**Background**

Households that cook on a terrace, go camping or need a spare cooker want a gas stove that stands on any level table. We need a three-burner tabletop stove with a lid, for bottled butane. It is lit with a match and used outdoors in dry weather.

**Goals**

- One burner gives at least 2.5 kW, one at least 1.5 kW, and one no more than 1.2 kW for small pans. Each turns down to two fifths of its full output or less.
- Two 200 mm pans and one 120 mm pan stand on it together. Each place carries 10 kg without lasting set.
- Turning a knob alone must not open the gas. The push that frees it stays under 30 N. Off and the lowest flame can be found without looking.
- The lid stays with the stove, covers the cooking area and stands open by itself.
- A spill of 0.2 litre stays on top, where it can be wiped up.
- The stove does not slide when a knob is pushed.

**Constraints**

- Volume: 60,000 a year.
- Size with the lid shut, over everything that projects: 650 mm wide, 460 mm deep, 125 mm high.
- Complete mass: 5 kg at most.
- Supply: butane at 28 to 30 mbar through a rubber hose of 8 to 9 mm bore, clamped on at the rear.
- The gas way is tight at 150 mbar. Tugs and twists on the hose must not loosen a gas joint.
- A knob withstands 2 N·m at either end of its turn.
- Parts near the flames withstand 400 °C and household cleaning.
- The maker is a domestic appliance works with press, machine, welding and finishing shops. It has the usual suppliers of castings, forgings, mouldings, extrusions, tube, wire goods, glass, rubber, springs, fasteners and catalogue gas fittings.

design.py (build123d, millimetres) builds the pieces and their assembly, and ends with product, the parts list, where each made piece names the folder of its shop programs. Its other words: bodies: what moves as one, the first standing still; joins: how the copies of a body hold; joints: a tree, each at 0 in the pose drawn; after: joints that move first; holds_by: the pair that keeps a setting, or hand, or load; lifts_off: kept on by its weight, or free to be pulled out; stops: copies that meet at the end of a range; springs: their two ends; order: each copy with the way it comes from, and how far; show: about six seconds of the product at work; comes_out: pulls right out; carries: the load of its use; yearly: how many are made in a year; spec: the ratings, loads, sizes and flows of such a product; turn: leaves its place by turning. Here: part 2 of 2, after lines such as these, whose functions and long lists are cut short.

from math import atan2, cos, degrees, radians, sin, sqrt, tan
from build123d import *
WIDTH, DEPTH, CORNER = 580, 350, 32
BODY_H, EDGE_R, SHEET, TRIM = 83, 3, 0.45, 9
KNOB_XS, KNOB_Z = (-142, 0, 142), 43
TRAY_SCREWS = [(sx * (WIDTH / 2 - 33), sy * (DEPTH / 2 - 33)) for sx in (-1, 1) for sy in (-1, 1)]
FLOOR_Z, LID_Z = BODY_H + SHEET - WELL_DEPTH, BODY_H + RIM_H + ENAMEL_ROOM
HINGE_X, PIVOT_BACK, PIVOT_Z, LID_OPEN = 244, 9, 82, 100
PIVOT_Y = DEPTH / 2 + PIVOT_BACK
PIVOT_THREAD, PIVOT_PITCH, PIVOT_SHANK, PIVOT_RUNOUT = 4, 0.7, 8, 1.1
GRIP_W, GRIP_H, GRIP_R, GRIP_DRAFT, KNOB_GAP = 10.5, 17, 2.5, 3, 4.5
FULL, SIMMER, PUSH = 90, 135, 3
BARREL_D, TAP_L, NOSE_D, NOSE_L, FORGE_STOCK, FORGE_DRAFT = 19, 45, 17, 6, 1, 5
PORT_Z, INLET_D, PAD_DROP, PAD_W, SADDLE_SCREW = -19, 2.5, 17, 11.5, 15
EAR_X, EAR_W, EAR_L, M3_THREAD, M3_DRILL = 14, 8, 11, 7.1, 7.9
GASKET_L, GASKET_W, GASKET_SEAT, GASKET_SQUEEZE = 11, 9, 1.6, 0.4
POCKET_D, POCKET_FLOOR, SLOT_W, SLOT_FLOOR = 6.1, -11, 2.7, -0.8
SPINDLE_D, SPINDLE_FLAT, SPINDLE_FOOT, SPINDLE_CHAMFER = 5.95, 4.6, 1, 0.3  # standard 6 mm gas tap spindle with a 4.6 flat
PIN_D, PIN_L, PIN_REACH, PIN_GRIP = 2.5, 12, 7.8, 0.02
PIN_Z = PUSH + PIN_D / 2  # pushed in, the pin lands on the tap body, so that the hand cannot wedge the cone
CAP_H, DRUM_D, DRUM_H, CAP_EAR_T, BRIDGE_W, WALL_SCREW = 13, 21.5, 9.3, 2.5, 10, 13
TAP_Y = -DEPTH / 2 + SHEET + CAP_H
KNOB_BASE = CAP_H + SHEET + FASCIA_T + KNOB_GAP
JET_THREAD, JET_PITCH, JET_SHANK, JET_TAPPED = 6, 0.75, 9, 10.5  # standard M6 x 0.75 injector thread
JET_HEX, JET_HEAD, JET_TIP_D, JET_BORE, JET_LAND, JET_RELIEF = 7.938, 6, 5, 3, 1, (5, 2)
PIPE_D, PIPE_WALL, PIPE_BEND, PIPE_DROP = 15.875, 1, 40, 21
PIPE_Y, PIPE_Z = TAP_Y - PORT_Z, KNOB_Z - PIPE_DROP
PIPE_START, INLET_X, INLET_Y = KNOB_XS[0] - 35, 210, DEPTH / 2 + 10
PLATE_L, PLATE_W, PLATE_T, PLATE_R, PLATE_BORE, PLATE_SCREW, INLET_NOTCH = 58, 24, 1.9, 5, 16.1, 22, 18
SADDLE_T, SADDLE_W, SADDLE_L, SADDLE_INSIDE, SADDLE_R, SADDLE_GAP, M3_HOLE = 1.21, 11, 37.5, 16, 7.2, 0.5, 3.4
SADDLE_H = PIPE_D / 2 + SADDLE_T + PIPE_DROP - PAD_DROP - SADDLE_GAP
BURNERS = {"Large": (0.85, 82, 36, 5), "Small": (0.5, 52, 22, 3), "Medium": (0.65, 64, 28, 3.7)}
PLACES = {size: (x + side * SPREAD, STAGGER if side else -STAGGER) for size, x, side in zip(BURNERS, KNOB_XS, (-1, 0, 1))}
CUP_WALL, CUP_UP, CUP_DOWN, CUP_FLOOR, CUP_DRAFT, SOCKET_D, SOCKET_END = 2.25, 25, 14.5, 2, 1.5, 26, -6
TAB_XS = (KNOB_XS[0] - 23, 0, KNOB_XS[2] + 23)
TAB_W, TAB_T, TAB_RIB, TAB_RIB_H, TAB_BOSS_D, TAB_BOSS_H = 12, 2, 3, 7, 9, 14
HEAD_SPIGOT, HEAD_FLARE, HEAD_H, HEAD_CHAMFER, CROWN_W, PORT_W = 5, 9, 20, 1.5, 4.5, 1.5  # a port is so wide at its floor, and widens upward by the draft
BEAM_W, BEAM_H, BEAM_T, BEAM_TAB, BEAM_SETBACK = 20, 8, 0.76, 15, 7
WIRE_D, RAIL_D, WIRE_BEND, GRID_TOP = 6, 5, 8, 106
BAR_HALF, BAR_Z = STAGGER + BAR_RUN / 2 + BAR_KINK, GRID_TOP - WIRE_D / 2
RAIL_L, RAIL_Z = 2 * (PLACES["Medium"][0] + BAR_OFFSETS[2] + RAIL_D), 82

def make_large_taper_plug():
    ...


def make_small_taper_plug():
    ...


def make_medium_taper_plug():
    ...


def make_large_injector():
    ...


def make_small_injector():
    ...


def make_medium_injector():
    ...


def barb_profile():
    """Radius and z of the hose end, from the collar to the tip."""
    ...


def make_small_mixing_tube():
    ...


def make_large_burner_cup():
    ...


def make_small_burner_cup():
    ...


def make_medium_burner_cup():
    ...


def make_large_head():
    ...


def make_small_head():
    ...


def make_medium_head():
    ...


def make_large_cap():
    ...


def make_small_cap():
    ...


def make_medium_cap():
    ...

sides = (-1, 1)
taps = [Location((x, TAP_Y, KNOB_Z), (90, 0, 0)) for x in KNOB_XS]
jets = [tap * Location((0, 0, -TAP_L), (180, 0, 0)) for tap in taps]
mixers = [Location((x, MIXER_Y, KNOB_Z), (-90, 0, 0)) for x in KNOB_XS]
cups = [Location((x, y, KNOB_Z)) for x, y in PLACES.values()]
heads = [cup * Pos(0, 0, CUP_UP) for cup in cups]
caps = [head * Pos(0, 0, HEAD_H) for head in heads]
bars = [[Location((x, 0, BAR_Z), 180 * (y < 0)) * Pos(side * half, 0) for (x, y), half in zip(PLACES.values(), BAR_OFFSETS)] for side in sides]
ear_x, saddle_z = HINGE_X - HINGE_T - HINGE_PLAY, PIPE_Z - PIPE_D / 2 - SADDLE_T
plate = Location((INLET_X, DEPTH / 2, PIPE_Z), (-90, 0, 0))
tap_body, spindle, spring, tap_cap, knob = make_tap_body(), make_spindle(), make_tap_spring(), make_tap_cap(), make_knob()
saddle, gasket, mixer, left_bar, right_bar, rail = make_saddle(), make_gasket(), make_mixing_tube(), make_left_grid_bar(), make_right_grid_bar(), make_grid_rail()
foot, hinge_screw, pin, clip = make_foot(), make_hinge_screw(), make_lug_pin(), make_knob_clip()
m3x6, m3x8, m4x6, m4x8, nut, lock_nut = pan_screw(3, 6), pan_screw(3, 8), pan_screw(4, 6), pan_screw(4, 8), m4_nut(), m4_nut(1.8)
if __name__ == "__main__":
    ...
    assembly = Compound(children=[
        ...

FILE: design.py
        *[plate * Pos(side * PLATE_SCREW, 0, PLATE_T) * m4x8 for side in sides],  # Inlet screw
        *[plate * Location((side * PLATE_SCREW, 0, -SHEET), (180, 0, 0)) * nut for side in sides],  # Inlet nut
        *[tap * tap_body for tap in taps],  # Tap body
        taps[0] * make_large_taper_plug(),  # Large taper plug-1
        taps[1] * make_small_taper_plug(),  # Small taper plug-1
        taps[2] * make_medium_taper_plug(),  # Medium taper plug-1

        *[tap * Pos(0, 0, POCKET_FLOOR) * spring for tap in taps],  # Tap spring
        *[tap * spindle for tap in taps],  # Spindle
        *[tap * Location((0, PIN_REACH, PIN_Z), (90, 0, 0)) * pin for tap in taps],  # Lug pin
        *[tap * tap_cap for tap in taps],  # Tap cap
        *[tap * Pos(0, 0, KNOB_BASE) * knob for tap in taps],  # Knob
        *[tap * Pos(0, 0, KNOB_BASE) * clip for tap in taps],  # Knob clip
        *[tap * Pos(side * EAR_X, 0, CAP_EAR_T) * m3x8 for tap in taps for side in sides],  # Cap screw
        *[tap * Pos(0, side * WALL_SCREW, KNOB_BASE - KNOB_GAP) * m4x8 for tap in taps for side in sides],  # Wall screw
        *[Location((x, PIPE_Y, PIPE_Z + PIPE_D / 2 + GASKET_SEAT)) * gasket for x in KNOB_XS],  # Gasket
        *[Location((x, PIPE_Y, saddle_z)) * saddle for x in KNOB_XS],  # Saddle
        *[Location((x, PIPE_Y + side * SADDLE_SCREW, saddle_z + SADDLE_H - SADDLE_T), (180, 0, 0)) * m3x6 for x in KNOB_XS for side in sides],  # Saddle screw
        jets[0] * make_large_injector(),  # Large injector-1
        jets[1] * make_small_injector(),  # Small injector-1
        jets[2] * make_medium_injector(),  # Medium injector-1
        *[place * mixer for place in mixers[::2]],  # Mixing tube
        mixers[1] * make_small_mixing_tube(),  # Small mixing tube-1
        cups[0] * make_large_burner_cup(),  # Large burner cup-1
        cups[1] * make_small_burner_cup(),  # Small burner cup-1
        cups[2] * make_medium_burner_cup(),  # Medium burner cup-1
        *[Location((x, 0, KNOB_Z + TAB_BOSS_H + BEAM_T)) * m4x8 for x in TAB_XS],  # Burner screw
        heads[0] * make_large_head(),  # Large head-1
        heads[1] * make_small_head(),  # Small head-1
        heads[2] * make_medium_head(),  # Medium head-1
        caps[0] * make_large_cap(),  # Large cap-1
        caps[1] * make_small_cap(),  # Small cap-1
        caps[2] * make_medium_cap(),  # Medium cap-1
        *[Location((x, y, BODY_H + SHEET)) * m4x6 for x, y in TRAY_SCREWS],  # Tray screw
        *[Location((x, y, BODY_H - SHEET), (180, 0, 0)) * nut for x, y in TRAY_SCREWS],  # Tray nut
        *[place * left_bar for place in bars[0]],  # Left grid bar
        *[place * right_bar for place in bars[1]],  # Right grid bar
        *[Location((0, side * (BAR_HALF + (WIRE_D + RAIL_D) / 2), RAIL_Z)) * rail for side in sides],  # Grid rail
    ])

THREE, UP, DOWN, FRONT, REAR = (1, 2, 3), [0, 0, 1], [0, 0, -1], [0, -1, 0], [0, 1, 0]
HANDS = {"Left": [-1, 0, 0], "Right": [1, 0, 0]}
STEEL, CASTING, BRASS, ENAMEL = "steel DC01", "aluminium A380", "brass C360", "#111113 paint"


def copies(name, count):
    return [f"{name}-{n + 1}" for n in range(count)]


def pair(name, n):
    return copies(name, 2 * n)[-2:]


def put(names, way, travel):
    return {"put": [names] if isinstance(names, str) else names, "from": way, "travel": travel}


def thread(male, d, pitch, start, end):
    return {"threads": [{"male": male, "d": d, "pitch": pitch, "from": start, "to": end}]}


MADE = {
    "Body": (STEEL, ENAMEL), "Tray": (STEEL, "#f2f3f8 paint"), "Lid": (STEEL, ENAMEL), "Fascia": ("aluminium 5052-H32", "#cbcbc9 paint"),
    "Beam": (STEEL, ENAMEL), "Foot": ("rubber NBR", "black rubber"), "Knob": ("PA6-GF30", "#141416 plastic"),
    **{f"{hand} {part}": (stuff, ENAMEL) for hand in HANDS for part, stuff in (("bracket", STEEL), ("hinge leaf", STEEL), ("grid bar", "mild steel S235"))},
    **{name: ("mild steel S235", "zinc steel") for name in ("Manifold", "Hose nipple", "Inlet plate")},
    **{name: ("cold-heading steel C10C", "zinc steel") for name in ("Hinge screw", "End plug")},
    "Tap body": ("brass CW617N", "brass"), "Spindle": (BRASS, "brass"), "Tap spring": ("stainless steel 304", "stainless steel"),
    "Tap cap": (CASTING, "aluminium"), "Gasket": ("rubber NBR", "black rubber"), "Saddle": ("galvanised steel DX51D", "zinc steel"),
    "Mixing tube": (CASTING, "aluminium"), "Small mixing tube": (CASTING, "aluminium"), "Grid rail": ("mild steel S235", ENAMEL),
    **{f"{size} {part}": stuff for size in BURNERS for part, stuff in (
        ("taper plug", (BRASS, "brass")), ("injector", (BRASS, "brass")), ("burner cup", (CASTING, "aluminium")), ("head", (CASTING, "aluminium")), ("cap", (STEEL, ENAMEL)))},
}
EXTRAS = {
    "Hinge screw": thread(True, PIVOT_THREAD, PIVOT_PITCH, [0, 0, -PIVOT_SHANK], [0, 0, -PIVOT_RUNOUT]),
    "Tap body": thread(False, JET_THREAD, JET_PITCH, [0, 0, -TAP_L], [0, 0, JET_TAPPED - TAP_L]),
    **{f"{size} injector": thread(True, JET_THREAD, JET_PITCH, [0, 0, -JET_SHANK], [0, 0, -JET_RELIEF[1]]) for size in BURNERS},
}
STATIONS = list(zip(THREE, KNOB_XS, BURNERS))
TUBES = {"Large": "Mixing tube-1", "Small": "Small mixing tube-1", "Medium": "Mixing tube-2"}
BARS = [bar for hand in HANDS for bar in copies(f"{hand} grid bar", 3)]

product = {
    "name": "Three-burner tabletop gas stove",
    "yearly": 60000,
    "pieces": {
        **{name: {"folder": name.lower().replace(" ", "_"), "material": material, "finish": finish, **EXTRAS.get(name, {})} for name, (material, finish) in MADE.items()},
        "Cap screw": {"bought": "ISO7045 M3x8"},
        "Saddle screw": {"bought": "ISO7045 M3x6"},
        **{name: {"bought": "ISO7045 M4x8"} for name in ("Wall screw", "Burner screw", "Inlet screw")},
        "Tray screw": {"bought": "ISO7045 M4x6"},
        **{name: {"bought": "ISO4032 M4"} for name in ("Tray nut", "Inlet nut")},
        "Hinge nut": {"bought": "ISO10511 M4"},
        "Lug pin": {"bought": f"hardened dowel pin ISO 8734 {PIN_D} x {PIN_L}", "material": "bearing steel 100Cr6", "finish": "steel"},
        "Knob clip": {"bought": "barbed knob spring clip for a 6 mm D spindle", "material": "spring steel", "finish": "blackened steel"},
    },
    "bodies": {
        "frame": ["Body-1"],
        "lid": ["Lid-1", *[f"{hand} hinge leaf-1" for hand in HANDS]],
        "grid": [*BARS, *copies("Grid rail", 2)],
        **{f"head {n}": [f"{size} head-1", f"{size} cap-1"] for n, x, size in STATIONS},
        **{f"plug {n}": [f"{size} taper plug-1", f"Tap spring-{n}"] for n, x, size in STATIONS},
        **{f"knob {n}": [f"Spindle-{n}", f"Lug pin-{n}", f"Knob-{n}", f"Knob clip-{n}"] for n in THREE},
    },
    "joins": [
        # spot welds on the beam and the hinges, and cross-wire welds in the grid, all before enamelling
        *[[name, "Body-1", "weld"] for name in ("Beam-1", "Left bracket-1", "Right bracket-1")],
        *[[f"{hand} hinge leaf-1", "Lid-1", "weld"] for hand in HANDS],
        *[[bar, rail, "weld"] for bar in BARS for rail in copies("Grid rail", 2)],
        *[[name, "Manifold-1", "weld"] for name in ("End plug-1", "Inlet plate-1", "Hose nipple-1")],  # TIG seams, gas-tight at plug and nipple
        *[[name, "Body-1", "glue"] for name in ("Fascia-1", *copies("Foot", 4))],
        *[join for n, x, size in STATIONS for join in (
            [f"Lug pin-{n}", f"Spindle-{n}", "press"], [f"Knob clip-{n}", f"Knob-{n}", "press"], [f"Knob clip-{n}", f"Spindle-{n}", "clamp"],
            [TUBES[size], f"{size} burner cup-1", "press"],  # also shut in between the cup and the tap's shoulder
            [f"Saddle-{n}", "Manifold-1", "clamp"], [f"{size} cap-1", f"{size} head-1", "rests"])],
    ],
    "joints": [
        {"name": "lid", "type": "hinge", "on": "frame", "moves": "lid", "at": [0, PIVOT_Y, PIVOT_Z], "axis": [-1, 0, 0], "range": [0, LID_OPEN]},
        {"name": "grid", "type": "slide", "on": "frame", "moves": "grid", "at": [0, 0, FLOOR_Z], "axis": UP, "range": [0, 40], "after": {"lid": LID_OPEN}, "lifts_off": True, "comes_out": True},
        *[joint for n, x, size in STATIONS for joint in (
            {"name": f"head {n}", "type": "slide", "on": "frame", "moves": f"head {n}", "at": [*PLACES[size], KNOB_Z + CUP_UP], "axis": UP, "range": [0, 3 * HEAD_SPIGOT], "after": {"lid": LID_OPEN, "grid": 40}, "lifts_off": True, "comes_out": True},
            {"name": f"tap {n}", "type": "hinge", "on": "frame", "moves": f"plug {n}", "at": [x, TAP_Y, KNOB_Z], "axis": FRONT, "range": [0, SIMMER],
             "after": {f"push {n}": PUSH}, "holds_by": [f"{size} taper plug-1", f"Tap body-{n}"]},
            {"name": f"push {n}", "type": "slide", "on": f"plug {n}", "moves": f"knob {n}", "at": [x, TAP_Y, KNOB_Z], "axis": REAR, "range": [0, PUSH]})],
    ],
    "stops": [
        {"joint": "lid", "at": 0, "between": ["Lid-1", "Tray-1"]},
        *[{"joint": "lid", "at": LID_OPEN, "between": [f"{hand} hinge leaf-1", f"{hand} bracket-1"]} for hand in HANDS],
        *[{"joint": f"{joint} {n}", "at": at, "between": [f"Lug pin-{n}", f"{piece}-{n}"]} for n in THREE
          for joint, at, piece in (("tap", 0, "Tap cap"), ("tap", SIMMER, "Tap cap"), ("push", 0, "Tap cap"), ("push", PUSH, "Tap body"))],
    ],
    "springs": [{"copy": f"Tap spring-{n}", "from": [f"plug {n}", [x, TAP_Y - POCKET_FLOOR, KNOB_Z]], "to": [f"knob {n}", [x, TAP_Y - SPINDLE_FOOT, KNOB_Z]]} for n, x, size in STATIONS],

    "order": [
        {"put": ["Body-1"]}, {**put("Beam-1", DOWN, 70), "turn": {"at": [0, 0, 0], "axis": UP, "angle": 20}}, put([f"{hand} bracket-1" for hand in HANDS], REAR, 20),
        put("Fascia-1", FRONT, 20), put(copies("Foot", 4), DOWN, 15),
        *[step for n, x, size in STATIONS for step in (
            {"group": f"spindle {n}", "steps": [{"put": [f"Spindle-{n}"]}, put(f"Lug pin-{n}", UP, 15)]},
            {"group": f"tap {n}", "steps": [{"put": [f"Tap body-{n}"]}, put(f"{size} taper plug-1", FRONT, 35), put(f"Tap spring-{n}", FRONT, 25), put(f"@spindle {n}", FRONT, 15),
                                            put(f"Tap cap-{n}", FRONT, 35), put(pair("Cap screw", n), FRONT, 35), put(f"{size} injector-1", REAR, 12), put(f"Gasket-{n}", DOWN, 12)]},
            {"group": f"burner {n}", "steps": [{"put": [f"{size} burner cup-1"]}, put(TUBES[size], FRONT, 20)]})],
        {"group": "gas rail", "steps": [{"put": ["Manifold-1"]}, put("End plug-1", [-1, 0, 0], 12), put("Inlet plate-1", REAR, 15), put("Hose nipple-1", REAR, 12),
                                        *[put(f"@tap {n}", UP, 20) for n in THREE], put(copies("Saddle", 3), DOWN, 25), put(copies("Saddle screw", 6), DOWN, 25)]},
        {"put": ["@gas rail"], "path": [[0, 28, 0], [0, 0, -70]]},
        put(copies("Wall screw", 6), FRONT, 25), put(copies("Inlet screw", 2), REAR, 15), put(copies("Inlet nut", 2), FRONT, 10),
        *[{"put": [f"@burner {n}"], "path": [[0, 13, 0], [0, 0, -75]]} for n in THREE],
        put(copies("Burner screw", 3), UP, 50), put("Tray-1", UP, 30), put(copies("Tray screw", 4), UP, 20), put(copies("Tray nut", 4), DOWN, 10),
        *[step for n in THREE for step in ({"group": f"knob {n}", "steps": [{"put": [f"Knob-{n}"]}, put(f"Knob clip-{n}", REAR, 20)]}, put(f"@knob {n}", FRONT, 20))],
        put([f"{size} head-1" for size in BURNERS], UP, 35), put([f"{size} cap-1" for size in BURNERS], UP, 20),
        {"group": "grid", "steps": [{"put": copies("Grid rail", 2)}, put(BARS, UP, 45)]}, put("@grid", UP, 40),
        {"group": "lid", "steps": [{"put": ["Lid-1"]}, put([f"{hand} hinge leaf-1" for hand in HANDS], DOWN, 25)]}, put("@lid", UP, 50),
        *[step for n, way in enumerate(HANDS.values(), 1) for step in (put(f"Hinge screw-{n}", way, 15), put(f"Hinge nut-{n}", [-way[0], 0, 0], 10))],
    ],
    "show": [
        {"move": {"lid": LID_OPEN}, "seconds": 1.5},
        {"move": {f"push {n}": PUSH for n in THREE}, "seconds": 0.4},
        {"move": {f"tap {n}": FULL for n in THREE}, "seconds": 1},
        {"move": {"tap 2": SIMMER}, "seconds": 0.7},
        {"move": {f"tap {n}": 0 for n in THREE}, "seconds": 1},
        {"move": {f"push {n}": 0 for n in THREE}, "seconds": 0.3},
        {"move": {"lid": 0}, "seconds": 1.3},
    ],
    "carries": [{"on": [f"{hand} grid bar-1" for hand in HANDS], "newtons": 100}],
    "spec": {
        "size": [WIDTH, None, 110],
        "grams": 4400,  # without some 400 g of enamel
        "loads": [{"joint": "tap 1", "newton_metres": 2}, {"in": "Manifold-1", "bar": 0.15}],
        "hot": {f"{size} cap-1": 400 for size in BURNERS},
        "flows": [{"of": "butane gas", "bar": 0.03, "in": [INLET_X, INLET_Y + barb_profile()[-1][1] - 3, PIPE_Z], "out": [x, TAP_Y + TAP_L, KNOB_Z],
                   "open": {f"push {n}": PUSH, f"tap {n}": FULL}, "shut": {f"tap {n}": 0}, "bore": 2} for n, x, size in STATIONS],
    },
}
